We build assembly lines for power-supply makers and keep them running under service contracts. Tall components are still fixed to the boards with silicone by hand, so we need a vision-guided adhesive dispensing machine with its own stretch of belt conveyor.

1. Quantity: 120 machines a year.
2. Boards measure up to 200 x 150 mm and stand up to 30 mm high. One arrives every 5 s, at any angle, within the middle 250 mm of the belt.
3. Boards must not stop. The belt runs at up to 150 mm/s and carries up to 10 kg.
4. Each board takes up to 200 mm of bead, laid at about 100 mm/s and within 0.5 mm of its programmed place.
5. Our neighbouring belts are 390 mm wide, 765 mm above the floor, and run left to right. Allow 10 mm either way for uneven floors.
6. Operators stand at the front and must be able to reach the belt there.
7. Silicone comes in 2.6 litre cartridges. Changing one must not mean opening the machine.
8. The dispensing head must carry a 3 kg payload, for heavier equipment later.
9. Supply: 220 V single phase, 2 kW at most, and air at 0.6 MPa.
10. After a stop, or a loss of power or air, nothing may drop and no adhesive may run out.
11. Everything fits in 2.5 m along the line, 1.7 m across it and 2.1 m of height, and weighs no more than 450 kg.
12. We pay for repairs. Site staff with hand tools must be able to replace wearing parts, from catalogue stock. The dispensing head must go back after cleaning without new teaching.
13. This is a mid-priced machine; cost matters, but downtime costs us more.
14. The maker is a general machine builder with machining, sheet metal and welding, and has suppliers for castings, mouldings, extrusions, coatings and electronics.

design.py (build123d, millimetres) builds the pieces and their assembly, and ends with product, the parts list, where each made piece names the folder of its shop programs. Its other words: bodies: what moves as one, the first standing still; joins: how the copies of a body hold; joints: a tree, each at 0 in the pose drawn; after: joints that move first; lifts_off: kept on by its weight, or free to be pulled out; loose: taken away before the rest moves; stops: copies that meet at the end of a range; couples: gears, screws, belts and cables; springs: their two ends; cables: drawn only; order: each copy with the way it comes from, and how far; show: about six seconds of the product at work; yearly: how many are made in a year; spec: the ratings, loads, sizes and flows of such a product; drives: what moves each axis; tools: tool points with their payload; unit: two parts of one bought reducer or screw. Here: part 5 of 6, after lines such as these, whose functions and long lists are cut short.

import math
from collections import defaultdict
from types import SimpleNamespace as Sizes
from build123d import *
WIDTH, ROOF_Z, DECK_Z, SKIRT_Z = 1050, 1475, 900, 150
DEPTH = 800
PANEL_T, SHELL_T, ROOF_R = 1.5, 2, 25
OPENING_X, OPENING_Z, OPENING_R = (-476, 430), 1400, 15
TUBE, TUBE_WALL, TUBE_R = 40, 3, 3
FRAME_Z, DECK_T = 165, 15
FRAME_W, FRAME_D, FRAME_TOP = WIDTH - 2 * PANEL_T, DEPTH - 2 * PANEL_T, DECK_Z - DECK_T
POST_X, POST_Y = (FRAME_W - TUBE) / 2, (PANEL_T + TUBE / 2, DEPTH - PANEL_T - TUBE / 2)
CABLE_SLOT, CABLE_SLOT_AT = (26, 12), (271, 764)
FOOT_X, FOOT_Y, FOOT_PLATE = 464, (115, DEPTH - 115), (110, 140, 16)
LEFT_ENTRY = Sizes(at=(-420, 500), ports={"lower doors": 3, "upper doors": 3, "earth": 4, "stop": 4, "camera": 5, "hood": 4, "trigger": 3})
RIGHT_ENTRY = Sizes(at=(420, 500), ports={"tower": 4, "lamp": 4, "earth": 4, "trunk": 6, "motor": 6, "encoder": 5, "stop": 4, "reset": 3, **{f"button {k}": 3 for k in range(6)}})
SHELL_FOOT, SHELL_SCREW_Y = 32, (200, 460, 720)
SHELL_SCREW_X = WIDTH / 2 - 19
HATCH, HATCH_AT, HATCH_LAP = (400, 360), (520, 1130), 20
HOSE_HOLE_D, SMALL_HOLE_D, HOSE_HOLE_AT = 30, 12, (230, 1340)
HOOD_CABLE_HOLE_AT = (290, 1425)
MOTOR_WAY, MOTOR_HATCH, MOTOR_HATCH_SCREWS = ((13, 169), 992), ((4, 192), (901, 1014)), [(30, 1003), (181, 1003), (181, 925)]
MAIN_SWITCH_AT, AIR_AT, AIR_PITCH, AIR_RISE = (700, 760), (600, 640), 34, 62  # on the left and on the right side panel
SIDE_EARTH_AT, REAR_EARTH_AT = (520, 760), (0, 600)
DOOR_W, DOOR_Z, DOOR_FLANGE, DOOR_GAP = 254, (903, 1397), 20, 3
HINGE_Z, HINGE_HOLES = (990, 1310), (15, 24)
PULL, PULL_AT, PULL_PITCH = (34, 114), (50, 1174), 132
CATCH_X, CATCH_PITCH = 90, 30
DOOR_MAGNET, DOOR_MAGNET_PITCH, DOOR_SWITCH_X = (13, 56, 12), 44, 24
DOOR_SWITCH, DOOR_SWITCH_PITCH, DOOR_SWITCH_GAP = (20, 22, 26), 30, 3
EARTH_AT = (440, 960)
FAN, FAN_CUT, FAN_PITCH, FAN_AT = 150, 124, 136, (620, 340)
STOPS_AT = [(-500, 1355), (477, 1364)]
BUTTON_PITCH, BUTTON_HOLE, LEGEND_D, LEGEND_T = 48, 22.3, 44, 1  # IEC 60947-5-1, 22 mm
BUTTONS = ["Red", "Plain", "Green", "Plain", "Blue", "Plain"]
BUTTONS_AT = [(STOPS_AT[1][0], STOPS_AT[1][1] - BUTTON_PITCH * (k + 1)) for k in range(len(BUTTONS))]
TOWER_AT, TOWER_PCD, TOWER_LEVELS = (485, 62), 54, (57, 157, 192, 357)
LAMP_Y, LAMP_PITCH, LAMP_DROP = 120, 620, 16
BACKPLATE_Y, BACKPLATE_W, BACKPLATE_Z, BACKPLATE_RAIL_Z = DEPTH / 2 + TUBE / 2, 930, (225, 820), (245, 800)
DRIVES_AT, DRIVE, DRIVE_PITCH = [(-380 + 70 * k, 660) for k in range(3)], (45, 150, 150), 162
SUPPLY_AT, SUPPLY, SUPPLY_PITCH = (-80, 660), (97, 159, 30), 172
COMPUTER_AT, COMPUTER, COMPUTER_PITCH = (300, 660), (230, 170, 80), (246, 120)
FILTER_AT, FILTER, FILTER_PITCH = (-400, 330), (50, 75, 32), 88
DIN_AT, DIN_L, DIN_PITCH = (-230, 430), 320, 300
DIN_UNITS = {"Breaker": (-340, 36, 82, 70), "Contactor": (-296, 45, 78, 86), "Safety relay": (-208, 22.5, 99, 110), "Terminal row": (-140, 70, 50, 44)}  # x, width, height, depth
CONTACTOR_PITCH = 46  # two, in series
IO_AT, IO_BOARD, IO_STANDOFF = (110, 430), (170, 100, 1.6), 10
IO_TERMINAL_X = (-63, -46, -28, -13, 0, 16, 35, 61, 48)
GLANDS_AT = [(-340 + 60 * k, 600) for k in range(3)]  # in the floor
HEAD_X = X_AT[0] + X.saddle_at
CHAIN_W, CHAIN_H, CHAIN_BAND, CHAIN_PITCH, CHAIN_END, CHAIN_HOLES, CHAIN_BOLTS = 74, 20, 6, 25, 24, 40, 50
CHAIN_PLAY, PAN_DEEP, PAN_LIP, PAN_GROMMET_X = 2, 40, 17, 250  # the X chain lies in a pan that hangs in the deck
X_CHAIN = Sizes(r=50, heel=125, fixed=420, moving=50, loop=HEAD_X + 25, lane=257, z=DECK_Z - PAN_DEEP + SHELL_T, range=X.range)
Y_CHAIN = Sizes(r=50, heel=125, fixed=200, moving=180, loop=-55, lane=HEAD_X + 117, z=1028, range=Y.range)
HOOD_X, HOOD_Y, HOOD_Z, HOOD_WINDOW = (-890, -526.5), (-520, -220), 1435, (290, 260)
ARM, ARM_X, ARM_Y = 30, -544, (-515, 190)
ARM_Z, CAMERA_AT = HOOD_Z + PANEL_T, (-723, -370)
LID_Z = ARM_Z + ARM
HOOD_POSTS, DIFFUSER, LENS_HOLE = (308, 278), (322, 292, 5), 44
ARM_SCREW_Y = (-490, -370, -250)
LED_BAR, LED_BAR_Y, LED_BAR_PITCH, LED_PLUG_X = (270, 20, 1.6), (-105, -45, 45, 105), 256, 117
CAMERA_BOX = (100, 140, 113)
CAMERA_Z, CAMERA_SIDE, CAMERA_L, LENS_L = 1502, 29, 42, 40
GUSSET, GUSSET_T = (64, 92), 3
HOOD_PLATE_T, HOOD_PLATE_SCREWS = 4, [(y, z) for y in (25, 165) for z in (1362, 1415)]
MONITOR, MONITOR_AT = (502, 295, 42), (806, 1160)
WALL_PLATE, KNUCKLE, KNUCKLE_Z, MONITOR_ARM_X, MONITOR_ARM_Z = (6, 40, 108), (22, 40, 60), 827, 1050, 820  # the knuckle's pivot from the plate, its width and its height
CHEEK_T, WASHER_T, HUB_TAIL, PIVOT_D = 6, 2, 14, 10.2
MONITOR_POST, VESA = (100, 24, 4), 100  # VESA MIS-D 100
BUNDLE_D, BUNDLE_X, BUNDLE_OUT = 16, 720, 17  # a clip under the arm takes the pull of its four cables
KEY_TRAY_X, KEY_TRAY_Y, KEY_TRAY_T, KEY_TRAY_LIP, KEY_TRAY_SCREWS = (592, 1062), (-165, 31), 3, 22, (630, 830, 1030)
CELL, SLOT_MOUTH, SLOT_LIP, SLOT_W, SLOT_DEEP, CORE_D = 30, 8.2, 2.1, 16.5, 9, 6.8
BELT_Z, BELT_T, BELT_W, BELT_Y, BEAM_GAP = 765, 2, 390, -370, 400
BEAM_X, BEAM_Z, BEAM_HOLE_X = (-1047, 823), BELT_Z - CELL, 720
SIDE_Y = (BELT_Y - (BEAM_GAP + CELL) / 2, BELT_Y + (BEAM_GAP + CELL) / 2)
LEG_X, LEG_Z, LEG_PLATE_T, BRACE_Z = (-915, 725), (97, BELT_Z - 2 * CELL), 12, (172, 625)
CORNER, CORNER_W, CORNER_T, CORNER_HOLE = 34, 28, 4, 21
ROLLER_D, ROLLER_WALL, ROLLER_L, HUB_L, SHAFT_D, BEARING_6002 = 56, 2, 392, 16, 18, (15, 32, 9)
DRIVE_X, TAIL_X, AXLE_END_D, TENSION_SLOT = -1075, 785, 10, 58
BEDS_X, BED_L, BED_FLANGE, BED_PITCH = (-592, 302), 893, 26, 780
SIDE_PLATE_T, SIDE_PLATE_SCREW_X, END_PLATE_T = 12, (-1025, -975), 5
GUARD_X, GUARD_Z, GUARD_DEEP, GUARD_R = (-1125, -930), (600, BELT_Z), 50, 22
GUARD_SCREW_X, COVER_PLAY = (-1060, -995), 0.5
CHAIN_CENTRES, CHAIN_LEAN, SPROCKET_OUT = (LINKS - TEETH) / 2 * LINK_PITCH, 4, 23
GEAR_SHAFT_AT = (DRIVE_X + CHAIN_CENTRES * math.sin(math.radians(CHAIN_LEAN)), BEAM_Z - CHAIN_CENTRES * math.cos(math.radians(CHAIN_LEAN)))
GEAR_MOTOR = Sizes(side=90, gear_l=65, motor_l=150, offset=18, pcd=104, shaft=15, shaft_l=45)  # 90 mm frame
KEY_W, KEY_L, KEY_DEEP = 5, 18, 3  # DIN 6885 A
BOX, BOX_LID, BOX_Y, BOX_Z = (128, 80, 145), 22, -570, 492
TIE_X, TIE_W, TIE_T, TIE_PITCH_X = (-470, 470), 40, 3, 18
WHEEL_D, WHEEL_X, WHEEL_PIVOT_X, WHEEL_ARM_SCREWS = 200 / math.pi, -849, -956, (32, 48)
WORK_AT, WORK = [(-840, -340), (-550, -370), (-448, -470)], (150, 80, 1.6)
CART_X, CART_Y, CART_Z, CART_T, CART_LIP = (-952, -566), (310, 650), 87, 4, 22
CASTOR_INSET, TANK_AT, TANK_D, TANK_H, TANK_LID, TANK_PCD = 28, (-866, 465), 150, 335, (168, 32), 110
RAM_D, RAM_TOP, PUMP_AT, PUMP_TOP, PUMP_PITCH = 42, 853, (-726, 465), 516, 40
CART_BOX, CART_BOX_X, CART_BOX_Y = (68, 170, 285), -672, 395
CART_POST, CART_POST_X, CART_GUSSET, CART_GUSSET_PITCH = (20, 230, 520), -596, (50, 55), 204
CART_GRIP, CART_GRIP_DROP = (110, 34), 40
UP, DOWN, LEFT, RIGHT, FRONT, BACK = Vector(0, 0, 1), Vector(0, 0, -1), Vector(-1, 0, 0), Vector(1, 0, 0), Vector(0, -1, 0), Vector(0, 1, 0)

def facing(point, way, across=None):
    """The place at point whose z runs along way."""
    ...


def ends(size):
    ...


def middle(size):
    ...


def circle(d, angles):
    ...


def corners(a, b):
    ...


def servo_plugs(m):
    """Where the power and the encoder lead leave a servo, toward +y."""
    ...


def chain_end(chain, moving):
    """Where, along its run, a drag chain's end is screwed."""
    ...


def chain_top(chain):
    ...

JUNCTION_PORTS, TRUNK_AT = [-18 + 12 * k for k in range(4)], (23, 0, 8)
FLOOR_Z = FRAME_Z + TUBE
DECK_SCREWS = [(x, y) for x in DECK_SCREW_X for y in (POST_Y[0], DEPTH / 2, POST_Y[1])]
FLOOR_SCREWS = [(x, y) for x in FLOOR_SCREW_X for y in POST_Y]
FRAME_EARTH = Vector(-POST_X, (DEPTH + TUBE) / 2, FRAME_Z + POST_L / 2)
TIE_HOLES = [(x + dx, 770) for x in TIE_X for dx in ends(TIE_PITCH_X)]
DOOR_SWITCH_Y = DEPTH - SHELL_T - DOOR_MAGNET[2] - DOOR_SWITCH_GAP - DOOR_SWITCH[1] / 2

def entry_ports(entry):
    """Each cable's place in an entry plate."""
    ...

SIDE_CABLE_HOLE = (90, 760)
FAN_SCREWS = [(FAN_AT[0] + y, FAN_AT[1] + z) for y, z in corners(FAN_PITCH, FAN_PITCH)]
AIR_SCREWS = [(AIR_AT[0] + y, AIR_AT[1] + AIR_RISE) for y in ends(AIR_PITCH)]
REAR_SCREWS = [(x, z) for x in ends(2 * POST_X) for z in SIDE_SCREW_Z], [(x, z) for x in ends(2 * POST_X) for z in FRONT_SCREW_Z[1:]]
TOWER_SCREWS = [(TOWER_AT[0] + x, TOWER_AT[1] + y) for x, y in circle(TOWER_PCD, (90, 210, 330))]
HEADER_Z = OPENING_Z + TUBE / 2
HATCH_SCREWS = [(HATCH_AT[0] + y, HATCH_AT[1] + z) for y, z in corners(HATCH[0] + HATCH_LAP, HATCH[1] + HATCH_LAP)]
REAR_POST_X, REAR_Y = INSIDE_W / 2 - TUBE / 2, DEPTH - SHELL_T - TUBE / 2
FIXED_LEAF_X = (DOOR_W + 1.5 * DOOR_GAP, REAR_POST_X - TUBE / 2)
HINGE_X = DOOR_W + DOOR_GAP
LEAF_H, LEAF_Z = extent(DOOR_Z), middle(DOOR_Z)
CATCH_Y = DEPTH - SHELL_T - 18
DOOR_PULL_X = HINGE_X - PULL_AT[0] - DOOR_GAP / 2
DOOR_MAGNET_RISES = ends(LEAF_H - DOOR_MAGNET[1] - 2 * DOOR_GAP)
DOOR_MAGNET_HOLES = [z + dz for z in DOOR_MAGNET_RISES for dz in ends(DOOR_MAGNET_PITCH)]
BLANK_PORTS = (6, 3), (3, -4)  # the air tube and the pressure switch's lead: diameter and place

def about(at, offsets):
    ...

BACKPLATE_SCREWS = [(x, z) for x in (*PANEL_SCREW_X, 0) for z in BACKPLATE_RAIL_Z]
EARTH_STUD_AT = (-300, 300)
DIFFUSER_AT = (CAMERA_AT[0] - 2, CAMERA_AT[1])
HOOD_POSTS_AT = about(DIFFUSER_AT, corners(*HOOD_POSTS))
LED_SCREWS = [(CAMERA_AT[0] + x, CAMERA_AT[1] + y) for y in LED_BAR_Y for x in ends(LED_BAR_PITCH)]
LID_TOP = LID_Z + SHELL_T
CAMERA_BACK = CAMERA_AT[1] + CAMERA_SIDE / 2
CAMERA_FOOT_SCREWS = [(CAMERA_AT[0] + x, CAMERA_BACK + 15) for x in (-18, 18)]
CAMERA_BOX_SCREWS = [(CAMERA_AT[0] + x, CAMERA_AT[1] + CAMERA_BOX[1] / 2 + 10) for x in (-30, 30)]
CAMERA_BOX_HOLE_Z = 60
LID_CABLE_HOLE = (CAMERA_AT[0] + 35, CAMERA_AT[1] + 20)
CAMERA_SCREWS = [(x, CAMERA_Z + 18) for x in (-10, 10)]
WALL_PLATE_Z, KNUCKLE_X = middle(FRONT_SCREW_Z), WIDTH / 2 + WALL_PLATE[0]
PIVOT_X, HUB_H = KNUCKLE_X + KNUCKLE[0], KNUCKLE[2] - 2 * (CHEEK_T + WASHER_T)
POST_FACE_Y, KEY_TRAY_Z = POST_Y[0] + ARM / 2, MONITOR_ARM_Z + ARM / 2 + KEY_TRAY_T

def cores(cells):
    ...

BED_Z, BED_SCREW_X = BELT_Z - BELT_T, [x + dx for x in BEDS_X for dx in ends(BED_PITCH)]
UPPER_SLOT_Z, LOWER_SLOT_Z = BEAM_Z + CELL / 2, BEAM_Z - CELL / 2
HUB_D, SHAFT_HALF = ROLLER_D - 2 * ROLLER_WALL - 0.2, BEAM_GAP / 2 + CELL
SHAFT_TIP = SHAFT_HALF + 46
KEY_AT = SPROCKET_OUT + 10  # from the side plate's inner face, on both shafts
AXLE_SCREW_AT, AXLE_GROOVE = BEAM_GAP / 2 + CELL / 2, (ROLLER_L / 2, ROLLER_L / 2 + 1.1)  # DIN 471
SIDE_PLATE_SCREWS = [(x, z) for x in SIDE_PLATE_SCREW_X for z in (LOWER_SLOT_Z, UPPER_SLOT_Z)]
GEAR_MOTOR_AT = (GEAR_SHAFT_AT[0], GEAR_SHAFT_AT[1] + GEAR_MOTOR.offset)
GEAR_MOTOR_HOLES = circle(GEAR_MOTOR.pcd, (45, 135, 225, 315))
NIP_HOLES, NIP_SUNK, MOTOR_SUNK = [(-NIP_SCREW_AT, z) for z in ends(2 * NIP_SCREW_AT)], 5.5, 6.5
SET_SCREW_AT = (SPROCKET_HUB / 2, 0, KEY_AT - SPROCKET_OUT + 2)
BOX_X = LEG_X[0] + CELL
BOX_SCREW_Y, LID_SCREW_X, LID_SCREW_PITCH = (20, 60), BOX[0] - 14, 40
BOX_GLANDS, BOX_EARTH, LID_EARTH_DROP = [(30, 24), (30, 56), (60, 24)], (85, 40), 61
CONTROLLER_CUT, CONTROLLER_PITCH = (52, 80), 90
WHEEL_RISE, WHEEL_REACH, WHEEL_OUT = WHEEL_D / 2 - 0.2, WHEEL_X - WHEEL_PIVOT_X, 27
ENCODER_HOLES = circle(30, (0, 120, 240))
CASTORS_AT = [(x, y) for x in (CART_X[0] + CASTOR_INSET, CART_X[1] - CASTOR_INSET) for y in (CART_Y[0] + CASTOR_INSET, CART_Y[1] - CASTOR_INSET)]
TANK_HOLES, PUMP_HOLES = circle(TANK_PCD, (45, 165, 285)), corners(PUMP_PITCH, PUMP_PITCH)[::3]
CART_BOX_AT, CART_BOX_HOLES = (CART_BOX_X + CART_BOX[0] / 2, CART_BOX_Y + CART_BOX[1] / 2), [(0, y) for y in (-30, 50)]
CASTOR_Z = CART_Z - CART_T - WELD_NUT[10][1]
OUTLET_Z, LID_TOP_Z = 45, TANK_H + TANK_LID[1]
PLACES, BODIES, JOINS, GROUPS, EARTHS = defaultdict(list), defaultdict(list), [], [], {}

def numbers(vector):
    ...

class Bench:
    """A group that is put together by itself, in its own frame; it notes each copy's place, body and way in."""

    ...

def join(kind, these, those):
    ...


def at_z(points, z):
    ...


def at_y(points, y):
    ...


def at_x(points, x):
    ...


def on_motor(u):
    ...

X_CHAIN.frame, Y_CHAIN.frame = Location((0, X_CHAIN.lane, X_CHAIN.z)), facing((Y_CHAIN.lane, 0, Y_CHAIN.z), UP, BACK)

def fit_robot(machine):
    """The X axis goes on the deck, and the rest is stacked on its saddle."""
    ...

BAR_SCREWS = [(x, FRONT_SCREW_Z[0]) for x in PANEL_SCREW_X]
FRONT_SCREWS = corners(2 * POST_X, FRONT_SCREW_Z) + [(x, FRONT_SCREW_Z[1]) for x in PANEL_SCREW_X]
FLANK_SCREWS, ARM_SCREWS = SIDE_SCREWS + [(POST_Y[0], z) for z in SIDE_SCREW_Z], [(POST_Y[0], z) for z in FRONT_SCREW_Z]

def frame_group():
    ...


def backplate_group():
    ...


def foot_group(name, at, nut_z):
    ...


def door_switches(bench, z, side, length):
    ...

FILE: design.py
def fit_cabinet(machine):
    machine.fit(frame_group(), None, 0)
    for at in corners(2 * FOOT_X, FOOT_Y):
        machine.fit(foot_group("Cabinet foot", at, FRAME_Z - FOOT_PLATE[2] - 14.8), DOWN, 60)
    machine.put("Floor", [(0, 0, FLOOR_Z)], FRONT, DEPTH)
    machine.screw("Button", 5, 12, at_z(FLOOR_SCREWS, FLOOR_Z + PANEL_T), DOWN, then=[UP * 70, FRONT * (DEPTH + 40)])
    machine.put("Cable gland", [facing((x, y, FLOOR_Z), DOWN) for x, y in GLANDS_AT], DOWN, 30)
    machine.put("Gland nut", at_z(GLANDS_AT, FLOOR_Z + PANEL_T), UP, 20)
    machine.fit(backplate_group(), BACK, DEPTH / 2)
    machine.screw("Button", 5, 12, at_y(BACKPLATE_SCREWS, BACKPLATE_Y + SHELL_T), FRONT)
    machine.put("Deck", [(0, 0, FRAME_TOP)], UP)
    machine.put("Deck screw", at_z(DECK_SCREWS, DECK_Z), UP, 50)
    for name, entry in (("Left entry plate", LEFT_ENTRY), ("Right entry plate", RIGHT_ENTRY)):
        machine.put(name, [(*entry.at, FRAME_TOP)], UP, 30)
    door_switches(machine, DECK_Z, UP, 8)
    machine.put("Front panel", side=FRONT)
    join("press", machine.put("Cable bush", [facing((CABLE_SLOT_AT[0], 0, CABLE_SLOT_AT[1]), FRONT)], FRONT, 20), ["Mounting bar-1"])
    machine.screw("Button", 6, 16, at_y(FRONT_SCREWS, 0), BACK)
    machine.screw("Button", 6, 8, at_y(BAR_SCREWS, 0), BACK)
    for side in (LEFT, RIGHT):
        x = side.X * WIDTH / 2
        panel, inner = Bench(f"side {len(PLACES['Side panel']) + 1}"), Vector(x - side.X * PANEL_T, *MAIN_SWITCH_AT)
        panel.sheet("Side panel", (x - side.X * PANEL_T / 2, 0, 0), None, 0, (3, at_x(FAN_SCREWS, x), -side, PANEL_T), (4, at_x(AIR_SCREWS, x), -side, PANEL_T))
        panel.earth("left side" if side is LEFT else "right side", (x, *SIDE_EARTH_AT), -side, PANEL_T, DOWN)
        if side is LEFT:
            panel.put("Main switch knob", [facing((x, *MAIN_SWITCH_AT), side)], side, 30)
            panel.put("Main switch block", [facing(inner, -side)], -side, 30)
            panel.screw("Button", 4, 6, at_x(AIR_SCREWS, x), -side)  # they close the spare holes
        else:
            panel.put("Blanking grommet", [facing(inner, side)], side, 20)
            panel.put("Air regulator", [facing((x, *AIR_AT), side, FRONT)], side)
            panel.screw("Button", 4, 8, at_x(AIR_SCREWS, x + 2), -side)
        machine.fit(panel, side, 80)
        machine.screw("Button", 5, 12, at_x(FLANK_SCREWS, x), -side)
        machine.put("Filter fan", [facing((x, *FAN_AT), side)], side)
        machine.screw("Button", 3, 8, at_x(FAN_SCREWS, x + 4 * side.X), -side)
        machine.put("Panel grommet", [facing((x - side.X * PANEL_T, *SIDE_CABLE_HOLE), side)], side, 20)
    rear = Bench("rear")
    rear.put("Rear panel", [(0, DEPTH - PANEL_T, 0)])
    rear.earth("rear", *at_y([REAR_EARTH_AT], DEPTH), FRONT, PANEL_T, DOWN)
    machine.fit(rear, BACK, 60)
    for m, length, points in zip((5, 6), (12, 16), REAR_SCREWS):
        machine.screw("Button", m, length, at_y(points, DEPTH), FRONT)


def hinge_screws(side, dx, y):
    return [(side.X * (HINGE_X + dx), y, z + dz) for z in HINGE_Z for dz in ends(HINGE_HOLES[1])]


def shell_group():
    bench = Bench("shell")
    surround = bench.sheet("Surround", (0, 0, 0), None, 0, (4, at_z(TOWER_SCREWS, ROOF_Z), DOWN, SHELL_T))
    for side in (LEFT, RIGHT):
        at = Vector(side.X * LAMP_PITCH / 2, LAMP_Y, ROOF_Z - SHELL_T - LAMP_DROP)
        join("weld", bench.sheet("Lamp bracket", facing(at, UP, side), DOWN, 30, (4, [at], UP, SHELL_T)), surround)
    header = bench.put("Header", [(0, REAR_Y, HEADER_Z)], DOWN)
    join("weld", header, surround)
    for side, name in ((LEFT, "Left wall"), (RIGHT, "Right wall")):
        post = bench.put("Rear post", [facing((side.X * REAR_POST_X, REAR_Y, DECK_Z), RIGHT, UP)], side)
        wall = bench.sheet(name, (0, 0, 0), side, 60, (4, at_x(HATCH_SCREWS + MOTOR_HATCH_SCREWS * (side is RIGHT), side.X * WIDTH / 2), -side, SHELL_T))
        leaf = bench.sheet("Fixed leaf", facing((side.X * FIXED_LEAF_X[0], DEPTH, LEAF_Z), FRONT, side), BACK, 60, (4, hinge_screws(side, HINGE_HOLES[0], DEPTH), FRONT, SHELL_T))
        join("weld", wall + post, surround)
        join("weld", wall + header + leaf, post)
    bench.weld_nuts(["Left wall-1"], 5, at_x(HOOD_PLATE_SCREWS, SHELL_T - WIDTH / 2), RIGHT)
    bench.put("Cabinet lamp", [facing((0, LAMP_Y, ROOF_Z - SHELL_T - LAMP_DROP), DOWN)], DOWN)
    bench.screw("Button", 4, 8, [(x, LAMP_Y, ROOF_Z - SHELL_T - LAMP_DROP - 4) for x in ends(LAMP_PITCH)], UP)
    catches = [(x, CATCH_Y + 6) for x in ends(2 * CATCH_X)]
    bench.put("Magnetic catch", [facing((x, y, OPENING_Z), DOWN, LEFT) for x, y in catches], DOWN)
    bench.screw("Button", 3, 6, [(x + dx, y, OPENING_Z - 3) for x, y in catches for dx in ends(CATCH_PITCH)], UP)
    door_switches(bench, OPENING_Z, DOWN, 6)
    lugs_at = [(x, EARTH_AT[1]) for x in ends(2 * REAR_POST_X)]
    bench.rivet_nuts(["Rear post"], at_y(lugs_at, REAR_Y - TUBE / 2))
    bench.put("Earth lug", [facing(p, FRONT) for p in at_y(lugs_at, REAR_Y - TUBE / 2)], FRONT, 20)
    for p, inward in zip(at_y(lugs_at, REAR_Y - TUBE / 2 - 1), (RIGHT, LEFT)):
        bench.screw("Button", 4, 10, [p], BACK, then=[inward * 200, DOWN * 100])
    for ring, points in (("Stop ring", STOPS_AT), ("Legend ring", BUTTONS_AT)):
        bench.put(ring, [facing(p, FRONT) for p in at_y(points, 0)], FRONT, 20)
    for name, p in zip(["Stop"] * len(STOPS_AT) + BUTTONS, at_y(STOPS_AT + BUTTONS_AT, -LEGEND_T)):
        bench.put(f"{name} button", [facing(p, FRONT)], FRONT)
    for p, inward in zip(at_y(STOPS_AT, SHELL_T), (RIGHT, LEFT)):
        bench.put("Stop contacts", [facing(p, BACK)], BACK, then=[inward * 100, DOWN * 520])
    bench.put("Button nut", [facing(p, BACK) for p in at_y(BUTTONS_AT, SHELL_T)], BACK)
    bench.put("Small grommet", [(*TOWER_AT, ROOF_Z - SHELL_T)], UP, 20)
    bench.unit(["Tower pole", "Tower lens"], (*TOWER_AT, ROOF_Z), UP, 30)
    for x, y in TOWER_SCREWS:
        bench.screw("Button", 4, 8, [(x, y, ROOF_Z + 3)], DOWN, then=[Vector(x, y) - Vector(TOWER_AT)])
    bench.put("Grommet", [facing((SHELL_T - WIDTH / 2, *p), LEFT) for p in (HOSE_HOLE_AT, HOOD_CABLE_HOLE_AT)], LEFT, 20)
    return bench


def fit_shell(machine):
    machine.fit(shell_group(), UP, ROOF_Z - DECK_Z + 60)
    for side in (LEFT, RIGHT):
        for y in SHELL_SCREW_Y:
            machine.screw("Cap", 5, 12, [(side.X * SHELL_SCREW_X, y, DECK_Z + SHELL_T)], DOWN, then=[UP * 100, BACK * (HATCH_AT[0] - y + 10) + UP * 100, side * 60])
    machine.put("Motor hatch", [(WIDTH / 2, 0, 0)], RIGHT)
    machine.screw("Button", 4, 6, at_x(MOTOR_HATCH_SCREWS, WIDTH / 2 + PANEL_T), LEFT)
    for side, name in ((LEFT, "left door"), (RIGHT, "right door")):
        x = side.X * WIDTH / 2
        machine.put("Hatch", [facing((x, *HATCH_AT), side)], side)
        machine.screw("Button", 4, 6, at_x(HATCH_SCREWS, x + side.X * PANEL_T), -side)
        door, edge = Bench(name, body=name), side.X * (HINGE_X - DOOR_GAP / 2)
        pull = Vector(edge - side.X * DOOR_PULL_X, DEPTH, LEAF_Z)
        pull_screws = [pull + UP * dz for dz in ends(PULL_PITCH)]
        door.sheet("Door", facing((edge, DEPTH, LEAF_Z), FRONT, -side), None, 0, (4, hinge_screws(side, -HINGE_HOLES[0], DEPTH) + pull_screws, FRONT, SHELL_T))
        door.put("Door pull", [facing(pull, BACK)], BACK)
        door.screw("Button", 4, 6, [p + BACK * 2 for p in pull_screws], FRONT)
        door.put("Door magnet", [facing((side.X * DOOR_SWITCH_X, DEPTH - SHELL_T, LEAF_Z + dz), FRONT) for dz in DOOR_MAGNET_RISES], FRONT)
        door.screw("Button", 3, 8, [(side.X * DOOR_SWITCH_X, DEPTH, LEAF_Z + dz) for dz in DOOR_MAGNET_HOLES], FRONT)
        for z in HINGE_Z:
            door.unit(["Hinge fixed leaf", "Hinge door leaf"], facing((side.X * HINGE_X, DEPTH, z), BACK, side), BACK, 30, ["frame", name])
        door.screw("Button", 4, 8, hinge_screws(side, -HINGE_HOLES[0], DEPTH + 4), FRONT)
        machine.fit(door, BACK, 60)
        machine.screw("Button", 4, 8, hinge_screws(side, HINGE_HOLES[0], DEPTH + 4), FRONT)

def fit_camera_hood(machine):
    box = Bench("camera box", Location((*CAMERA_AT, LID_TOP)))
    shell = box.put("Camera box")
    for side in (LEFT, RIGHT):
        join("weld", box.put("Camera box side", [side * ((CAMERA_BOX[0] - PANEL_T) / 2)], side, 20), shell)
    box.put("Panel grommet", [facing((0, CAMERA_BOX[1] / 2 - PANEL_T, CAMERA_BOX_HOLE_Z), BACK)], BACK, 20)
    lid = Bench("hood lid")
    lid.sheet("Hood lid", (0, 0, LID_Z), None, 0, (3, at_z(LED_SCREWS, LID_Z), UP, SHELL_T), (4, at_z(CAMERA_FOOT_SCREWS + CAMERA_BOX_SCREWS, LID_TOP), DOWN, SHELL_T))
    lid.put("Small grommet", [(*LID_CABLE_HOLE, LID_Z)], UP, 20)
    lid.put("Led bar", [facing((CAMERA_AT[0], CAMERA_AT[1] + y, LID_Z), DOWN) for y in LED_BAR_Y], DOWN, 20)
    lid.screw("Button", 3, 6, at_z(LED_SCREWS, LID_Z - LED_BAR[2]), UP)
    lid.put("Camera bracket", [(CAMERA_AT[0], CAMERA_BACK, LID_TOP)], UP)
    lid.screw("Button", 4, 8, at_z(CAMERA_FOOT_SCREWS, LID_TOP + 3), DOWN)
    lid.put("Camera", [(*CAMERA_AT, CAMERA_Z)], UP)
    lid.screw("Cap", 3, 6, [(CAMERA_AT[0] + x, CAMERA_BACK + 3, z) for x, z in CAMERA_SCREWS], FRONT)
    lid.put("Lens", [(*CAMERA_AT, CAMERA_Z)], DOWN)
    lid.fit(box, UP, CAMERA_BOX[2])
    lid.screw("Button", 4, 6, at_z(CAMERA_BOX_SCREWS, LID_TOP + PANEL_T), DOWN)
    arm, plate_x = Bench("hood arm"), ARM_X + ARM / 2
    tube = arm.put("Hood arm", [facing((ARM_X, 0, ARM_Z + ARM / 2), UP, BACK)])
    plate = arm.put("Hood plate", [(plate_x, 0, 0)], RIGHT)
    join("weld", plate + arm.put("Hood gusset", [facing((plate_x, GUSSET_T, ARM_Z), BACK)], FRONT), tube)
    join("weld", ["Hood gusset-1"], plate)
    arm.rivet_nuts(["Hood arm"], [(ARM_X, y, z) for y in ARM_SCREW_Y for z in (ARM_Z, LID_Z)])
    hood = Bench("camera hood")
    hood.put("Hood", [(0, 0, HOOD_Z)])
    hood.fit(arm, UP, 60)
    hood.screw("Button", 5, 12, [(ARM_X, y, HOOD_Z) for y in ARM_SCREW_Y], UP)
    hood.put("Diffuser", [(*DIFFUSER_AT, ARM_Z)], UP)
    hood.put("Hood standoff", at_z(HOOD_POSTS_AT, ARM_Z + DIFFUSER[2]), UP)
    hood.screw("Button", 4, 12, at_z(HOOD_POSTS_AT, HOOD_Z), UP)
    hood.fit(lid, UP, 40)
    hood.screw("Button", 4, 8, at_z(HOOD_POSTS_AT, LID_TOP), DOWN)
    hood.screw("Button", 5, 12, [(ARM_X, y, LID_TOP) for y in ARM_SCREW_Y], DOWN)
    machine.fit(hood, LEFT, 60)
    machine.screw("Button", 5, 10, at_x(HOOD_PLATE_SCREWS, plate_x), RIGHT)


KEYBOARD_AT, MOUSE_AT = (790, -92), (1012, -96)


def fit_monitor(machine):
    y = POST_Y[0]
    low, top = (Vector(PIVOT_X, y, KNUCKLE_Z + z) for z in ends(KNUCKLE[2]))
    fork = Bench("monitor fork")
    plate = fork.put("Wall plate", [(WIDTH / 2, y, WALL_PLATE_Z)])
    join("weld", fork.put("Knuckle", [low, top + DOWN * CHEEK_T], RIGHT), plate)
    machine.fit(fork, RIGHT, 60)
    machine.screw("Button", 6, 20, at_x(ARM_SCREWS, KNUCKLE_X), LEFT)
    arm, centre = Bench("monitor arm", body="monitor"), Vector(MONITOR_AT[0], POST_FACE_Y, MONITOR_AT[1])
    hub = arm.put("Arm hub", [(PIVOT_X, y, KNUCKLE_Z)])
    tube = arm.put("Monitor arm", [(0, y, MONITOR_ARM_Z)], RIGHT)
    join("weld", hub + arm.put("Monitor post", [facing(centre, BACK)], BACK), tube)
    tray_screws, clip = [(x, y, KEY_TRAY_Z) for x in KEY_TRAY_SCREWS], Vector(BUNDLE_X, y, MONITOR_ARM_Z - ARM / 2)
    arm.rivet_nuts(["Monitor arm"], tray_screws + [clip])
    arm.put("Cable clip", [facing(clip, DOWN, BACK)], DOWN, 20)
    arm.screw("Button", 5, 16, [clip + DOWN * 3], UP)
    machine.fit(arm, RIGHT, 60)
    machine.put("Friction washer", [low + UP * CHEEK_T, top + DOWN * (CHEEK_T + WASHER_T)], FRONT, 40, "monitor")
    machine.screw("Cap", 10, 80, [top], DOWN)
    machine.put("Pivot nut", [facing(low, DOWN)], DOWN, 30)
    machine.put("Keyboard tray", [facing((0, 0, KEY_TRAY_Z), DOWN)], UP, body="monitor")
    machine.screw("Button", 5, 16, tray_screws, DOWN, "monitor")
    machine.unit(["Monitor", "Monitor screen"], centre, FRONT, 60, ["monitor"] * 2)
    machine.screw("Button", 4, 10, at_y(about(MONITOR_AT, corners(VESA, VESA)), centre.Y + MONITOR_POST[2]), FRONT, "monitor")
    for name, at in (("Keyboard", KEYBOARD_AT), ("Mouse", MOUSE_AT)):
        join("rests", machine.put(name, [(*at, KEY_TRAY_Z)], UP, 40, "monitor"), ["Keyboard tray-1"])


# ---- the conveyor and the cart

FRONT_FACE, REAR_FACE = BELT_Y - SHAFT_HALF, BELT_Y + SHAFT_HALF
CHAIN_WAY = Vector(GEAR_SHAFT_AT[0] - DRIVE_X, 0, GEAR_SHAFT_AT[1] - BEAM_Z).normalized()


def on_drive_shaft(y):
    return facing((DRIVE_X, y, BEAM_Z), FRONT, CHAIN_WAY) * Rot(0, 0, 90)


def on_gear_shaft(y):
    return facing((GEAR_SHAFT_AT[0], y, GEAR_SHAFT_AT[1]), FRONT, CHAIN_WAY) * Rot(0, 0, 270)


def bracket(bench, corner, a, b):
    """A corner bracket between the two profiles that run from corner along a and along b."""
    for run, out in ((a, b), (b, a)):
        bench.hammer_nuts([corner + run * CORNER_HOLE], out, run)
    bench.put("Corner bracket", [facing(corner, b, a)], (a + b).normalized(), 20)
    for run, out in ((a, b), (b, a)):
        bench.screw("Button", 6, 12, [corner + run * CORNER_HOLE + out * CORNER_T], -out)


def roller_group(name, x):
    bench, tail = Bench(name, body=name), name == "tail roller"
    tube = bench.put("Roller tube", [facing((x, BELT_Y, BEAM_Z), FRONT)])
    shaft = bench.enter("Tail axle", [facing((x, BELT_Y, BEAM_Z), FRONT)], "frame") if tail else bench.enter("Drive shaft", [on_drive_shaft(BELT_Y)])
    hubs = [bench.put("Tail hub" if tail else "Drive hub", [facing((x, BELT_Y + side.Y * ROLLER_L / 2, BEAM_Z), side)], side)[0] for side in (FRONT, BACK)]
    join("weld", hubs, tube)
    bench.step(shaft, FRONT, 2 * SHAFT_TIP)
    if not tail:
        join("weld", hubs, shaft)
    for side, hub in zip((FRONT, BACK), hubs * tail):
        outer, _ = bench.unit(["6002 outer ring", "6002 inner ring"], facing((x, BELT_Y + side.Y * ROLLER_L / 2, BEAM_Z), -side), side, 50, [None, "frame"])
        join("press", [outer], [hub])
        join("snap", bench.put("Axle circlip", [facing((x, BELT_Y + side.Y * AXLE_GROOVE[0], BEAM_Z), side)], side, 40, "frame"), shaft)
    return bench


def conveyor_group():
    bench, sides = Bench("conveyor"), tuple(zip(SIDE_Y, (FRONT, BACK)))
    for x in LEG_X:
        stand = bench if x == LEG_X[0] else Bench("right stand")
        for y, out in sides:
            stand.put("Leg", [facing((x, y, 0), out, UP)], out if out is BACK else None)
            if out is FRONT:
                stand.put("Cross brace", [facing((x, BELT_Y, z), UP, BACK) for z in BRACE_Z], BACK)
            stand.screw("Cap", 8, 35, [(x + u, y + out.Y * (CELL / 2 - SLOT_DEEP - 0.5), z) for z in BRACE_Z for u in cores(2)], -out)
        plate_z = LEG_Z[0] - LEG_PLATE_T
        stand.put("Leg plate", [(x, y, plate_z) for y in SIDE_Y], DOWN)
        stand.screw("Cap", 8, 20, [(x + u, y, plate_z + 8.2) for y in SIDE_Y for u in cores(2)], UP)
        for y, out in sides:
            stand.fit(foot_group("Conveyor foot", (x, y), plate_z - 6), DOWN, 60)
            bracket(stand, Vector(x - math.copysign(CELL / 2, x), y - out.Y * CELL / 2, BRACE_Z[0] + CELL / 2), -out, UP)
        if stand is bench:
            bench.put("Long brace", [(0, y, BRACE_Z[0]) for y in SIDE_Y], RIGHT)
    bench.fit(stand, RIGHT, 60)
    for y, out in sides:
        bench.put("Side beam", [facing((0, y, BEAM_Z), -out)], UP)
        for x, inward in zip(LEG_X, (RIGHT, LEFT)):
            for way in (UP, DOWN):
                bracket(bench, Vector(x, y, BRACE_Z[0]) + way * (CELL / 2) + inward * CELL, inward, way)
            for way in (LEFT, RIGHT):
                bracket(bench, Vector(x, y, LEG_Z[1]) + way * CELL, way, DOWN)
        bench.hammer_nuts([(x, y - out.Y * CELL / 2, UPPER_SLOT_Z) for x in BED_SCREW_X], -out, RIGHT)
        bench.hammer_nuts(at_y(SIDE_PLATE_SCREWS, y + out.Y * CELL / 2), out, RIGHT)
    bench.put("Slider bed", [facing((x, BELT_Y, BED_Z), DOWN) for x in BEDS_X], UP)
    for y, out in sides:
        bench.screw("Button", 6, 10, [(x, y - out.Y * (CELL / 2 + PANEL_T), UPPER_SLOT_Z) for x in BED_SCREW_X], out)

    bench.fit(roller_group("tail roller", TAIL_X), RIGHT, 90)
    bench.put("Beam end plate", [facing((BEAM_X[1], y, BEAM_Z), RIGHT, UP) for y in SIDE_Y], RIGHT)
    bench.screw("Button", 8, 20, [(BEAM_X[1] + END_PLATE_T, y, BEAM_Z + u) for y in SIDE_Y for u in cores(2)], LEFT)
    bench.screw("Hex", 5, 50, [(BEAM_X[1] + END_PLATE_T, y, BEAM_Z) for y in SIDE_Y], LEFT)  # threaded to the head, they tension and track the belt
    for name, y, out in (("Rear bearing plate", REAR_FACE, BACK), ("Motor plate", FRONT_FACE, FRONT)):
        plate = Bench(name.lower())
        housing = plate.put(name, [(0, y, 0)])
        outer, inner = plate.unit(["6002 outer ring", "6002 inner ring"], facing((DRIVE_X, y, BEAM_Z), out), -out, 30, [None, "drive roller"])
        join("press", [outer, inner], housing + ["Drive shaft-1"])  # the shaft's shoulders hold both rings; its k5 journals are drawn at their size
        plate.put("Nip guard", [facing((DRIVE_X, y, BEAM_Z), -out)], -out, 30)
        plate.screw("Cap", 5, 16, at_y(about((DRIVE_X, BEAM_Z), NIP_HOLES), y + out.Y * (SIDE_PLATE_T - NIP_SUNK)), -out)
        if out is FRONT:
            plate.step(plate.enter("Gear motor", [facing((GEAR_MOTOR_AT[0], y, GEAR_MOTOR_AT[1]), FRONT)]) + plate.enter("Gear motor shaft", [on_gear_shaft(y)], "gear shaft"), BACK, 70)
            plate.screw("Cap", 6, 16, at_y(about(GEAR_MOTOR_AT, GEAR_MOTOR_HOLES), y - SIDE_PLATE_T + MOTOR_SUNK), BACK)
            bench.fit(roller_group("drive roller", DRIVE_X), FRONT, 60)
            bench.put("Belt", [(0, BELT_Y, BEAM_Z)], in_place="wound")  # its ends meet on the frame, where a pin closes their lacing
        bench.fit(plate, out, 260 if out is FRONT else 60)
        bench.screw("Cap", 6, 20, at_y(SIDE_PLATE_SCREWS, y + out.Y * SIDE_PLATE_T), -out)
    for on_shaft, body in ((on_drive_shaft, "drive roller"), (on_gear_shaft, "gear shaft")):
        wheel = on_shaft(FRONT_FACE - SPROCKET_OUT)
        across = Plane(wheel).x_dir
        bench.put("Key", [on_shaft(FRONT_FACE - KEY_AT)], across, 20, body)
        bench.put("Sprocket", [wheel], FRONT, 40, body)
        bench.screw("Set", 5, 6, [(wheel * Location((BEARING_6002[0] / 2 - KEY_DEEP + KEY_W + 6, 0, SET_SCREW_AT[2]))).position], -across, body)
    bench.put("Roller chain", [facing((DRIVE_X, FRONT_FACE - SPROCKET_OUT, BEAM_Z), FRONT, CHAIN_WAY)], in_place="wound")  # closed by its connecting link; the gear motor slides in its slots to set the slack
    guard = Bench("chain guard", facing((middle(GUARD_X), FRONT_FACE, middle(GUARD_Z)), FRONT))
    face = guard.put("Guard face", [(0, 0, GUARD_DEEP - PANEL_T)])
    join("weld", guard.put("Right guard band", side=DOWN) + guard.put("Left guard band", [Rot(0, 0, 180)], DOWN), face)
    bench.fit(guard, FRONT, 70)
    bench.screw("Button", 4, 8, [(x, FRONT_FACE - SIDE_PLATE_T / 2, GUARD_Z[0]) for x in GUARD_SCREW_X], UP)

    box, (_, deep, high) = Bench("control box"), BOX
    lid_screws = [(BOX_X + LID_SCREW_X, BOX_Y + deep / 2 + y) for y in ends(LID_SCREW_PITCH)]
    shell = box.sheet("Control box", facing((BOX_X, BOX_Y, BOX_Z), BACK), None, 0, (4, at_z(lid_screws, BOX_Z), UP, SHELL_T))
    join("weld", box.put("Control box back", [facing((BOX_X, BOX_Y + deep, BOX_Z), BACK)], BACK), shell)
    glands, earth = about((BOX_X, BOX_Y), BOX_GLANDS), about((BOX_X, BOX_Y), [BOX_EARTH])
    box.put("Cable gland", [facing(p, DOWN) for p in at_z(glands, BOX_Z)], DOWN, 30)
    box.put("Gland nut", at_z(glands, BOX_Z + SHELL_T), UP, 20, then=[RIGHT * BOX[0]])
    box.put("Earth lug", at_z(earth, BOX_Z + SHELL_T), UP, 20, then=[RIGHT * BOX[0]])
    box.screw("Button", 4, 10, at_z(earth, BOX_Z), UP)
    box.put("Locking nut", at_z(earth, BOX_Z + SHELL_T + 1), UP, 20, then=[RIGHT * BOX[0]])
    bench.hammer_nuts([(BOX_X, BOX_Y + y, BRACE_Z[1]) for y in BOX_SCREW_Y], RIGHT, BACK)
    bench.fit(box, RIGHT, 60)
    bench.screw("Button", 6, 10, [(BOX_X + SHELL_T, BOX_Y + y, BRACE_Z[1]) for y in BOX_SCREW_Y], LEFT, then=[RIGHT * BOX[0], FRONT * 200])
    panel = Vector(BOX_X + BOX[0], BOX_Y + (deep + SHELL_T) / 2, BOX_Z + high / 2 + COVER_PLAY)
    lid = Bench("control box lid")
    lid.put("Control box lid", [facing(panel, LEFT, FRONT)])
    lid.put("Speed controller", [facing(panel, RIGHT)], RIGHT, 110)
    lid.bolt([panel + (4, 0, dz) for dz in ends(CONTROLLER_PITCH)], LEFT, 4 + SHELL_T)
    lid.earth("box lid", panel + DOWN * LID_EARTH_DROP, LEFT, SHELL_T, BACK)
    bench.fit(lid, RIGHT, 110)
    bench.screw("Button", 4, 6, at_z(lid_screws, BOX_Z - SHELL_T), UP)

    pivot = Vector(WHEEL_PIVOT_X, SIDE_Y[1], BELT_Z)
    encoder = Bench("belt encoder", Location(pivot))
    encoder.unit(["Encoder arm", "Encoder lever"], (0, 0, 0), None, 0, [None, "encoder lever"])
    encoder.unit(["Encoder", "Encoder shaft"], facing((WHEEL_REACH, -16, WHEEL_RISE), FRONT), BACK, 40, ["encoder lever", "measuring wheel"])
    encoder.screw("Cap", 3, 10, at_y(about((WHEEL_REACH, WHEEL_RISE), ENCODER_HOLES), -21), BACK, "encoder lever")
    hub, _ = encoder.unit(["Wheel hub", "Wheel tyre"], facing((WHEEL_REACH, -WHEEL_OUT, WHEEL_RISE), FRONT), FRONT, 30, ["measuring wheel"] * 2)
    join("clamp", [hub], ["Encoder shaft-1"])
    bench.hammer_nuts([pivot + RIGHT * x for x in WHEEL_ARM_SCREWS], UP, RIGHT)
    bench.fit(encoder, UP, 40)
    bench.screw("Cap", 6, 16, [pivot + (x, 0, 8) for x in WHEEL_ARM_SCREWS], DOWN)
    bench.hammer_nuts([(x, REAR_FACE, LOWER_SLOT_Z) for x in TIE_X], BACK, RIGHT)
    bench.put("Tie bracket", [(x, 0, 0) for x in TIE_X], BACK)
    bench.screw("Button", 6, 10, [(x, REAR_FACE + TIE_T, LOWER_SLOT_Z) for x in TIE_X], FRONT)
    return bench


def cart_group():
    bench, under = Bench("cart"), CART_Z - CART_T
    base = bench.put("Cart base", [facing((0, 0, CART_Z), DOWN)])
    bench.weld_nuts(base, 10, at_z(CASTORS_AT, under), DOWN)
    web = Vector(CART_POST_X, middle(CART_Y), CART_Z)
    post = bench.put("Cart upright", [facing(web, RIGHT, DOWN)], UP)
    gussets = bench.put("Cart gusset", [facing(web + BACK * (y + GUSSET_T / 2), FRONT) for y in ends(CART_GUSSET_PITCH)], UP)
    join("weld", post + gussets, base)
    join("weld", gussets, post)
    join("press", bench.put("Grip bush", [facing(web + UP * (CART_POST[2] - CART_GRIP_DROP), LEFT)], LEFT, 20), post)
    for k, at in enumerate(CASTORS_AT, 1):
        bench.unit(["Castor", "Castor fork", "Castor wheel"], (*at, CASTOR_Z), DOWN, 30, [None, f"castor {k}", f"castor wheel {k}"])
    bench.unit(["Tank", "Tank ram", "Tank regulator"], (*TANK_AT, CART_Z), UP, 40)
    bench.screw("Cap", 8, 12, at_z(about(TANK_AT, TANK_HOLES), under), UP)
    bench.put("Feed valve", [facing((TANK_AT[0] + TANK_D / 2 + 4, TANK_AT[1], CART_Z + OUTLET_Z), RIGHT)], RIGHT, 30)
    bench.unit(["Pump", "Pump air motor"], (*PUMP_AT, CART_Z), RIGHT, 40)
    bench.screw("Cap", 8, 12, at_z(about(PUMP_AT, PUMP_HOLES), under), UP)
    bench.put("Pump control", [(*CART_BOX_AT, CART_Z)], UP, 40)
    bench.screw("Cap", 6, 10, at_z(about(CART_BOX_AT, CART_BOX_HOLES), under), UP)
    return bench


MACHINE = Bench("machine")
fit_cabinet(MACHINE)
fit_robot(MACHINE)
fit_shell(MACHINE)
fit_camera_hood(MACHINE)
fit_monitor(MACHINE)
MACHINE.fit(conveyor_group(), FRONT, 100)
MACHINE.screw("Button", 5, 12, at_y(TIE_HOLES, -TIE_T), BACK)
MACHINE.fit(cart_group(), LEFT, 100)
WORKS = [f"work {k + 1}" for k in range(len(WORK_AT))]
for work, at in zip(WORKS, WORK_AT):
    MACHINE.unit(["Workpiece", "Workpiece parts", "Workpiece coil"], (*at, BELT_Z), UP, 40, [work] * 3)

# ---------------------------------------------------------------- cables and hoses

CABLES = []
LEAD, MOTOR_LEAD, SIGNAL, EARTH, AIR, SLACK = "black rubber", "#e07818 rubber", "grey rubber", "#d8d020 rubber", "#1f6fe0 plastic", 1000


def cable(d, finish, *route):
    """A route is its corners; a body's name or a bend radius among them holds from there on."""
    body, radius, stations = "frame", 3.5 * d, []
    for item in route:
        if isinstance(item, str):
            body = item
        elif isinstance(item, (int, float)):
            radius = item
        else:
            stations.append((body, Vector(item), radius))
    through = [(stations[0][0], stations[0][1], stations[1][1] - stations[0][1])]
    for k, ((_, before, _), (body, corner, radius), (_, after, _)) in enumerate(zip(stations, stations[1:], stations[2:])):
        arrive, leave = corner - before, after - corner
        room = min(arrive.length * (0.5 if k else 1), leave.length * (0.5 if k < len(stations) - 3 else 1))
        back = min(radius * math.tan(math.radians(arrive.get_angle(leave)) / 2), room)
        through += [(body, corner - arrive.normalized() * back, arrive), (body, corner + leave.normalized() * back, leave)]
    through.append((stations[-1][0], stations[-1][1], stations[-1][1] - stations[-2][1]))
    through = [b for a, b in zip([None] + through, through) if a is None or (a[1] - b[1]).length > 0.5]
    CABLES.append({"d": d, "finish": finish, "through": [[body, [round(v, 1) for v in p], numbers(way.normalized())] for body, p, way in through]})


PLATE_FACE = BACKPLATE_Y + SHELL_T
PLUG_Y, LOOM_Y, OVER_PLATE_Z = PLATE_FACE + DRIVE[2] + 16, 630, 832
DRIVE_PLUGS = {"supply": (-10, 35), "motor": (-10, -35), "command": (10, 30), "encoder": (10, -40)}


def drive_plug(k, name, out=0):
    """From a plug of a servo drive, straight out to the loom."""
    (x, z), = about(DRIVES_AT[k], [DRIVE_PLUGS[name]])
    return [(x, PLUG_Y, z), (x, LOOM_Y + out, z)]


def terminal(name, side, dx=0, rise=40):
    """From the upper or the lower terminal of a unit on the rail, straight away from it."""
    x, _, high, deep = DIN_UNITS[name]
    start = Vector(x + dx, PLATE_FACE + (deep - 14) / 2, DIN_AT[1]) + side * (high / 2)
    return [start, start + side * rise]


def io_terminal(k, side):
    start = Vector(IO_AT[0] + IO_TERMINAL_X[k], PLATE_FACE + IO_STANDOFF + 6, IO_AT[1]) + side * (IO_BOARD[1] / 2 - 4)
    return [start, start + side * 36, start + side * 36 + BACK * (185 + 6 * k)]


def computer_port(k):
    start = Vector(COMPUTER_AT[0] - 90 + 18 * k, PLATE_FACE + 36, COMPUTER_AT[1] - COMPUTER[1] / 2)
    return [start, start + DOWN * 30, start + DOWN * 30 + BACK * (165 + 5 * k)]


def supply_terminal(k):
    start = Vector(SUPPLY_AT[0] - 36 + 14 * k, PLATE_FACE + 18, SUPPLY_AT[1] - SUPPLY[1] / 2 + 7)
    return [start, start + BACK * (50 + 8 * k)]


def link(d, finish, a, b):
    cable(d, finish, *a, *b[::-1])


def up_through(entry, name, start, top=DECK_Z + 45):
    """From the end of start, up through its port in an entry plate."""
    (x, y), = about(entry.at, [entry_ports(entry)[name]])
    return [*start, (x, 660, 780), (x, y, 780), (x, y, top)]


def over_plate(k, start, x):
    """From the end of start, over the backplate into the front of the cabinet."""
    return [*start, (x, 600 + 3 * k, OVER_PLATE_Z), (x, 330, OVER_PLATE_Z)]


def through_chain(chain, lane, fixed, name, moving):
    at = lambda x, z: (chain.frame * Pos(x, lane, CHAIN_H / 2 + z)).position
    return [fixed, at(chain.loop + chain.fixed + CHAIN_END + 10, 0), f"{name} chain", chain.r, at(chain.loop - chain.r, 0), at(chain.loop - chain.r, 2 * chain.r), moving, 21]


def to_beam(k, start):
    """Up through the pan's grommet, and through both drag chains, in lane k."""
    lane, y_top, x_top = 7 * k - 17.5, chain_top(Y_CHAIN) - CHAIN_H / 2, chain_top(X_CHAIN) - CHAIN_H / 2
    x_run, y_run = through_chain(X_CHAIN, lane, "frame", "X", "carriage"), through_chain(Y_CHAIN, lane, "carriage", "Y", "beam")
    (port,), y, out = about((PAN_GROMMET_X, X_CHAIN.lane), circle(14, [(270, 330, 210, 30, 150, 90)[k]])), X_CHAIN.lane + lane, chain_end(Y_CHAIN, True) + 58 - lane
    return [*over_plate(k, start, PAN_GROMMET_X + 8 * k - 20), (*port, OVER_PLATE_Z), (*port, DECK_Z + 25), *x_run, (HEAD_X + 185, y, x_top), (HEAD_X + 185, y, y_run[1].Z), (y_run[1].X, y, y_run[1].Z), *y_run[2:],
            (y_run[1].X, out, y_top), (HEAD_X + 8 * k - 22, out, y_top)]


def from_air_unit(k, start):
    """From the air unit, in through port k of the side panel's grommet."""
    (x, _, z), y = start, MAIN_SWITCH_AT[0] + BLANK_PORTS[k][1]
    return [start, (x, y, z), (x, y, MAIN_SWITCH_AT[1]), (400, y, MAIN_SWITCH_AT[1])]


def motor_plug(u, k):
    return (u.frame * on_motor(u) * Location(servo_plugs(u.motor)[k])).position


def junction_port(at, k, way=BACK):
    return Vector(at) + way * JUNCTION_PORTS[k // 2] + way.cross(UP) * (7 if k % 2 else -7) + UP * 22


def wire_mains():
    (x, y), (x2, _), (x3, _), (xf, zf), near = *GLANDS_AT, FILTER_AT, PLATE_FACE + 16
    breaker, switch = terminal("Breaker", DOWN), Vector(36 - WIDTH / 2, MAIN_SWITCH_AT[0], MAIN_SWITCH_AT[1] - 22)
    cable(9, LEAD, (-1120, 690, 4.5), 90, (-800, 720, 4.5), (-480, 640, 4.5), (x, y, 4.5), 32, (x, y, 300), switch + (0, -10, -180), switch + FRONT * 10)
    cable(7, LEAD, switch + BACK * 10, switch + (0, 10, -220), (x - 20, 580, 330), (x, breaker[0].Y + 60, 330), (x, breaker[0].Y, 330), breaker[0])
    link(5, LEAD, terminal("Breaker", UP), [(xf + 12, near, zf + FILTER[1] / 2), (xf + 12, near, 511)])
    link(5, LEAD, [(xf + 17, near, zf - FILTER[1] / 2), (xf + 17, near, 250)], terminal("Terminal row", DOWN, -28, 155))
    link(5, LEAD, terminal("Terminal row", UP, -28, 60), terminal("Contactor", UP, 10, 46))
    link(4, LEAD, terminal("Terminal row", UP, -16, 70) + [(-156, 490, 525)], supply_terminal(0))
    link(5, LEAD, terminal("Contactor", DOWN), terminal("Contactor", DOWN, CONTACTOR_PITCH))
    for k in range(3):
        start = terminal("Contactor", UP, CONTACTOR_PITCH + 8 * k - 10, 75)
        link(5, LEAD, start + [(start[1].X, LOOM_Y + 40, start[1].Z)], drive_plug(k, "supply", 40))
        link(5, SIGNAL, drive_plug(k, "command", 20), computer_port(k))
    stud = Vector(EARTH_STUD_AT[0], PLATE_FACE + 3, EARTH_STUD_AT[1] + 16)
    link(3.5, EARTH, [stud, stud + UP * 20], terminal("Terminal row", DOWN, -16, 69))
    stud, start = FRAME_EARTH + (0, 3, -16), terminal("Terminal row", DOWN, -4, 90)
    link(3.5, EARTH, [stud, stud + DOWN * 30, stud + (30, 110, -194)], start + [start[1] + BACK * 95])
    for side, entry in ((-1, LEFT_ENTRY), (1, RIGHT_ENTRY)):
        lug, start = Vector(side * REAR_POST_X, REAR_Y - TUBE / 2 - 3, EARTH_AT[1] + 16), terminal("Terminal row", UP, 2 + 4 * side, 50)
        cable(4, EARTH, *up_through(entry, "earth", start + [start[1] + BACK * 220], DECK_Z + 20), (side * EARTH_AT[0], 740, DECK_Z + 20), SLACK, (side * EARTH_AT[0], 745, 1075), lug + UP * 100, lug)
    for k, name in enumerate(("left side", "rear", "right side")):
        lug, start = EARTHS[name], terminal("Terminal row", UP, 22 + 4 * k, 30)
        link(3.5, EARTH, [lug, (lug.X, lug.Y, start[1].Z)], start + [start[1] + BACK * 290])
    (feed, out, run), earth = (Vector(p) for p in at_z(about((BOX_X, BOX_Y), BOX_GLANDS), BOX_Z)), Vector(BOX_X + BOX_EARTH[0], BOX_Y + BOX_EARTH[1] + 16, BOX_Z + SHELL_T + 3)
    start, rise = terminal("Contactor", UP, CONTACTOR_PITCH + 16, 60), BOX[2] / 2 + COVER_PLAY
    cable(8, LEAD, *start, (x2, y, start[1].Z), (x2, y, 4), 90, (-560, 230, 4), (-900, 60, 4), (-800, -300, 4), (-870, -480, 4), SLACK, (-875, -530, 340), feed + DOWN * 90, 24,
          feed + UP * 15, feed + (-12, 0, 40), feed + (-12, 0, rise), feed + (8, 0, rise))
    cable(4, LEAD, *io_terminal(8, UP), (x3, 680, 330), (x3, y, 330), (x3, y, 2), 90, (-545, 205, 2), (-870, 45, 2), (-775, -300, 2), (-840, -480, 2), SLACK, (-840, -535, 340), run + DOWN * 90,
          run + UP * (rise - CONTROLLER_CUT[1] / 2))
    link(2.5, EARTH, [EARTHS["box lid"], EARTHS["box lid"] + BACK * 16], [earth, earth + BACK * 17])
    motor = Vector(GEAR_MOTOR_AT[0], FRONT_FACE + GEAR_MOTOR.gear_l + GEAR_MOTOR.motor_l, GEAR_MOTOR_AT[1])
    cable(6, LEAD, motor, motor + BACK * 40, (-1000, -345, 570), (-900, -440, 430), out + DOWN * 75, out + UP * 15, out + (-12, 0, 40), out + (-12, 0, rise), out + (8, 0, rise))
    cable(2.5, EARTH, earth, earth + BACK * 12, earth + (-25, 12, 14), earth + (-25, -4, 14), earth + (-25, -4, 27.5))

def wire_controls():
    link(4, SIGNAL, supply_terminal(2), computer_port(3))
    link(4, SIGNAL, supply_terminal(3), io_terminal(0, DOWN))
    link(3, SIGNAL, supply_terminal(4) + [(-60, 504, 530)], terminal("Terminal row", UP, 18, 40))
    link(3, SIGNAL, terminal("Terminal row", DOWN, 8), terminal("Safety relay", DOWN, 5, 25))
    for k in range(2):
        link(3, SIGNAL, terminal("Safety relay", UP, -6 - 3 * k, 35 - 10 * k), terminal("Contactor", UP, k * CONTACTOR_PITCH - 18, 45 - 10 * k))
    start = terminal("Safety relay", DOWN, -5, 50)
    link(3, SIGNAL, start + [start[1] + BACK * 190], io_terminal(7, UP))
    start = terminal("Safety relay", UP, 9, 70)
    link(3, SIGNAL, start + [start[1] + BACK * 220], [p + UP * 12 for p in drive_plug(2, "command", 30)])
    link(6, SIGNAL, io_terminal(1, DOWN), computer_port(4))
    for side in (LEFT, RIGHT):
        fan, start = Vector(side.X * (WIDTH / 2 - 32), FAN_AT[0] - 52, FAN_AT[1] - 52), terminal("Terminal row", DOWN, 24 + 4 * side.X, 117)
        for core in (UP * 0, UP * 3):
            link(2, SIGNAL, [start[0] + RIGHT * core.Z, start[1] + core, start[1] + core + BACK * 110], [fan + core, fan + core - side * 40])
    for (x, z), entry, side in zip(STOPS_AT, (LEFT_ENTRY, RIGHT_ENTRY), (-1, 1)):
        start = terminal("Safety relay", UP, 3 + 3 * side, 50)
        cable(4, SIGNAL, *up_through(entry, "stop", start + [start[1] + BACK * 190]), (x, 260, DECK_Z + 45), (x, 260, 1200), (x, 120, z), (x, SHELL_T + 45, z))
    for k, (name, z) in enumerate((("lower doors", DECK_Z + 15), ("upper doors", OPENING_Z - 15))):
        start, switch = terminal("Safety relay", UP, 6 * k - 3, 60), Vector(-DOOR_SWITCH_X, DOOR_SWITCH_Y - DOOR_SWITCH[1] / 2, z)
        behind = switch + FRONT * 16
        way = [(-495, behind.Y, DECK_Z + 15)] + [(-495, behind.Y, z)] * k
        cable(3, SIGNAL, *up_through(LEFT_ENTRY, name, start + [start[1] + BACK * 200], DECK_Z + 15), *way, behind, switch)
        for core in ends(4):
            link(2, SIGNAL, *([(x, DOOR_SWITCH_Y + core, z)] for x in ends(2 * DOOR_SWITCH_X - DOOR_SWITCH[0])))
    for k, (x, z) in enumerate(BUTTONS_AT):
        cable(3, SIGNAL, *up_through(RIGHT_ENTRY, f"button {k}", io_terminal(k, UP)), (x + 12, 232 + 4 * k, DECK_Z + 45), (x + 12, 232 + 4 * k, z), (x, 70, z), (x, 35, z))
    (x, z), start = BUTTONS_AT[BUTTONS.index("Blue")], terminal("Safety relay", DOWN, 0, 62)
    cable(3, SIGNAL, *up_through(RIGHT_ENTRY, "reset", start + [start[1] + BACK * 200]), (x + 4, 226, DECK_Z + 45), (x + 4, 226, z + 4), (x + 4, 35, z + 4))
    cable(4, SIGNAL, *up_through(RIGHT_ENTRY, "tower", io_terminal(2, DOWN)), (505, 280, DECK_Z + 45), (505, 280, 1430), (*TOWER_AT, 1430), (*TOWER_AT, ROOF_Z + 20))
    cable(4, SIGNAL, *up_through(RIGHT_ENTRY, "lamp", io_terminal(3, DOWN)), (511, 290, DECK_Z + 45), (511, 290, 1445), (400, LAMP_Y, 1445), (LAMP_PITCH / 2 - 10, LAMP_Y, 1445))
    cable(3, SIGNAL, *from_air_unit(1, (WIDTH / 2 + 15, AIR_AT[0] + 22, AIR_AT[1] + 14)), *io_terminal(6, UP)[::-1])
    (x, y), (wall_y, wall_z), box_z = CAMERA_AT, HOOD_CABLE_HOLE_AT, LID_TOP + CAMERA_BOX_HOLE_Z
    to_hood = lambda k, name, start: [*up_through(LEFT_ENTRY, name, start), (-495, wall_y + 6 * k, DECK_Z + 45), (-495, wall_y + 6 * k, wall_z), (ARM_X - 6 - 6 * k, wall_y + 6 * k, wall_z),
                                      (ARM_X - 6 - 6 * k, ARM_Y[1] + 20, LID_TOP + 4), (ARM_X - 6 - 6 * k, -230, LID_TOP + 4), (x + 6 * k, -230, LID_TOP + 4), (x + 6 * k, -262, box_z)]
    for k, d, name, port in ((-1, 5, "camera", 5), (0, 3, "trigger", 10)):
        plug = Vector(x + 6 * k, y, CAMERA_Z + CAMERA_L)
        cable(d, LEAD, *to_hood(k, name, computer_port(port)), (plug.X, y + 45, box_z), plug + (0, 45, 24), plug + UP * 24, plug)
    led = lambda k, side: Vector(x + side * LED_PLUG_X, y + LED_BAR_Y[k], LID_Z - LED_BAR[2] - 3)
    cable(4, SIGNAL, *to_hood(1, "hood", io_terminal(4, DOWN)), (x + 6, y + 56, box_z), (LID_CABLE_HOLE[0], y + 50, box_z), (*LID_CABLE_HOLE, box_z - 20), (*LID_CABLE_HOLE, LID_Z - 12),
          (LID_CABLE_HOLE[0], y - 75, LID_Z - 12), (x - 100, y - 75, LID_Z - 12), led(0, -1))
    for k in range(len(LED_BAR_Y) - 1):
        for core in (LEFT * 1.3, RIGHT * 1.3):
            link(1.6, SIGNAL, [led(k, (-1) ** k) + core], [led(k + 1, (-1) ** k) + core])

    out_y, out_z = SIDE_CABLE_HOLE
    rear = Vector(MONITOR_AT[0] + 85, POST_FACE_Y - 12, MONITOR_AT[1] - 95)
    to_right = lambda k, start, dy, dz: [*over_plate(k, start, 400 + 8 * k), (400 + 8 * k, out_y + dy, out_z + dz), (580, out_y + dy, out_z + dz)]
    mains, bundle = terminal("Terminal row", UP, -8, 80), Vector(BUNDLE_X, POST_Y[0] + BUNDLE_OUT, MONITOR_ARM_Z - (ARM + BUNDLE_D) / 2 - 1.5)
    clipped = lambda dy, dz: [SLACK, bundle + (-90, 35 + dy, dz - 65), "monitor", *[bundle + (dx, dy, dz) for dx in (-40, 0, 30)]]
    for k, start in enumerate((computer_port(6), mains + [mains[1] + BACK * 240])):
        cable(7, LEAD, *to_right(k, start, 8 * k - 4, -4), *clipped(7.2 * k - 3.6, 0), (840, 70, 770), (940 + 7 * k, 60, 830), (925 + 7 * k, 52, 950), rear + (7 * k, 0, -70), rear + (7 * k, 0, 0))
    for k, (at, deep) in enumerate(((KEYBOARD_AT, 62), (MOUSE_AT, 52))):
        plug = Vector(at[0] + 110 * (k == 0), at[1] + deep, KEY_TRAY_Z + 6)
        cable(3, LEAD, *to_right(2 + k, computer_port(7 + k), 6 * k - 3, 5), *clipped(0, 5.2 - 10.4 * k), (840, 80, 780), (plug.X, 80, 800), (plug.X, 70, plug.Z), plug)
    slot, encoder = Vector(CABLE_SLOT_AT[0], 0, CABLE_SLOT_AT[1]), Vector(WHEEL_X, SIDE_Y[1] + 19, BELT_Z + WHEEL_RISE)
    cable(5, LEAD, *over_plate(0, computer_port(9), slot.X), slot + BACK * 120, slot + FRONT * 40, (305, -80, 690), SLACK, (290, -95, 540), (-20, -100, 345), (-385, -100, 630), 40, (-480, -105, 680), (-800, -100, 690), "encoder lever", encoder + BACK * 40, encoder)
    pump = Vector(CART_BOX_AT[0] - 20, CART_BOX_Y + 110, CART_Z + CART_BOX[2])
    cable(6, LEAD, *over_plate(0, io_terminal(5, DOWN), -400), (-400, out_y, out_z), (-560, out_y, out_z), SLACK, (-570, 250, 520), pump + (0, -60, 110), pump + UP * 50, pump)
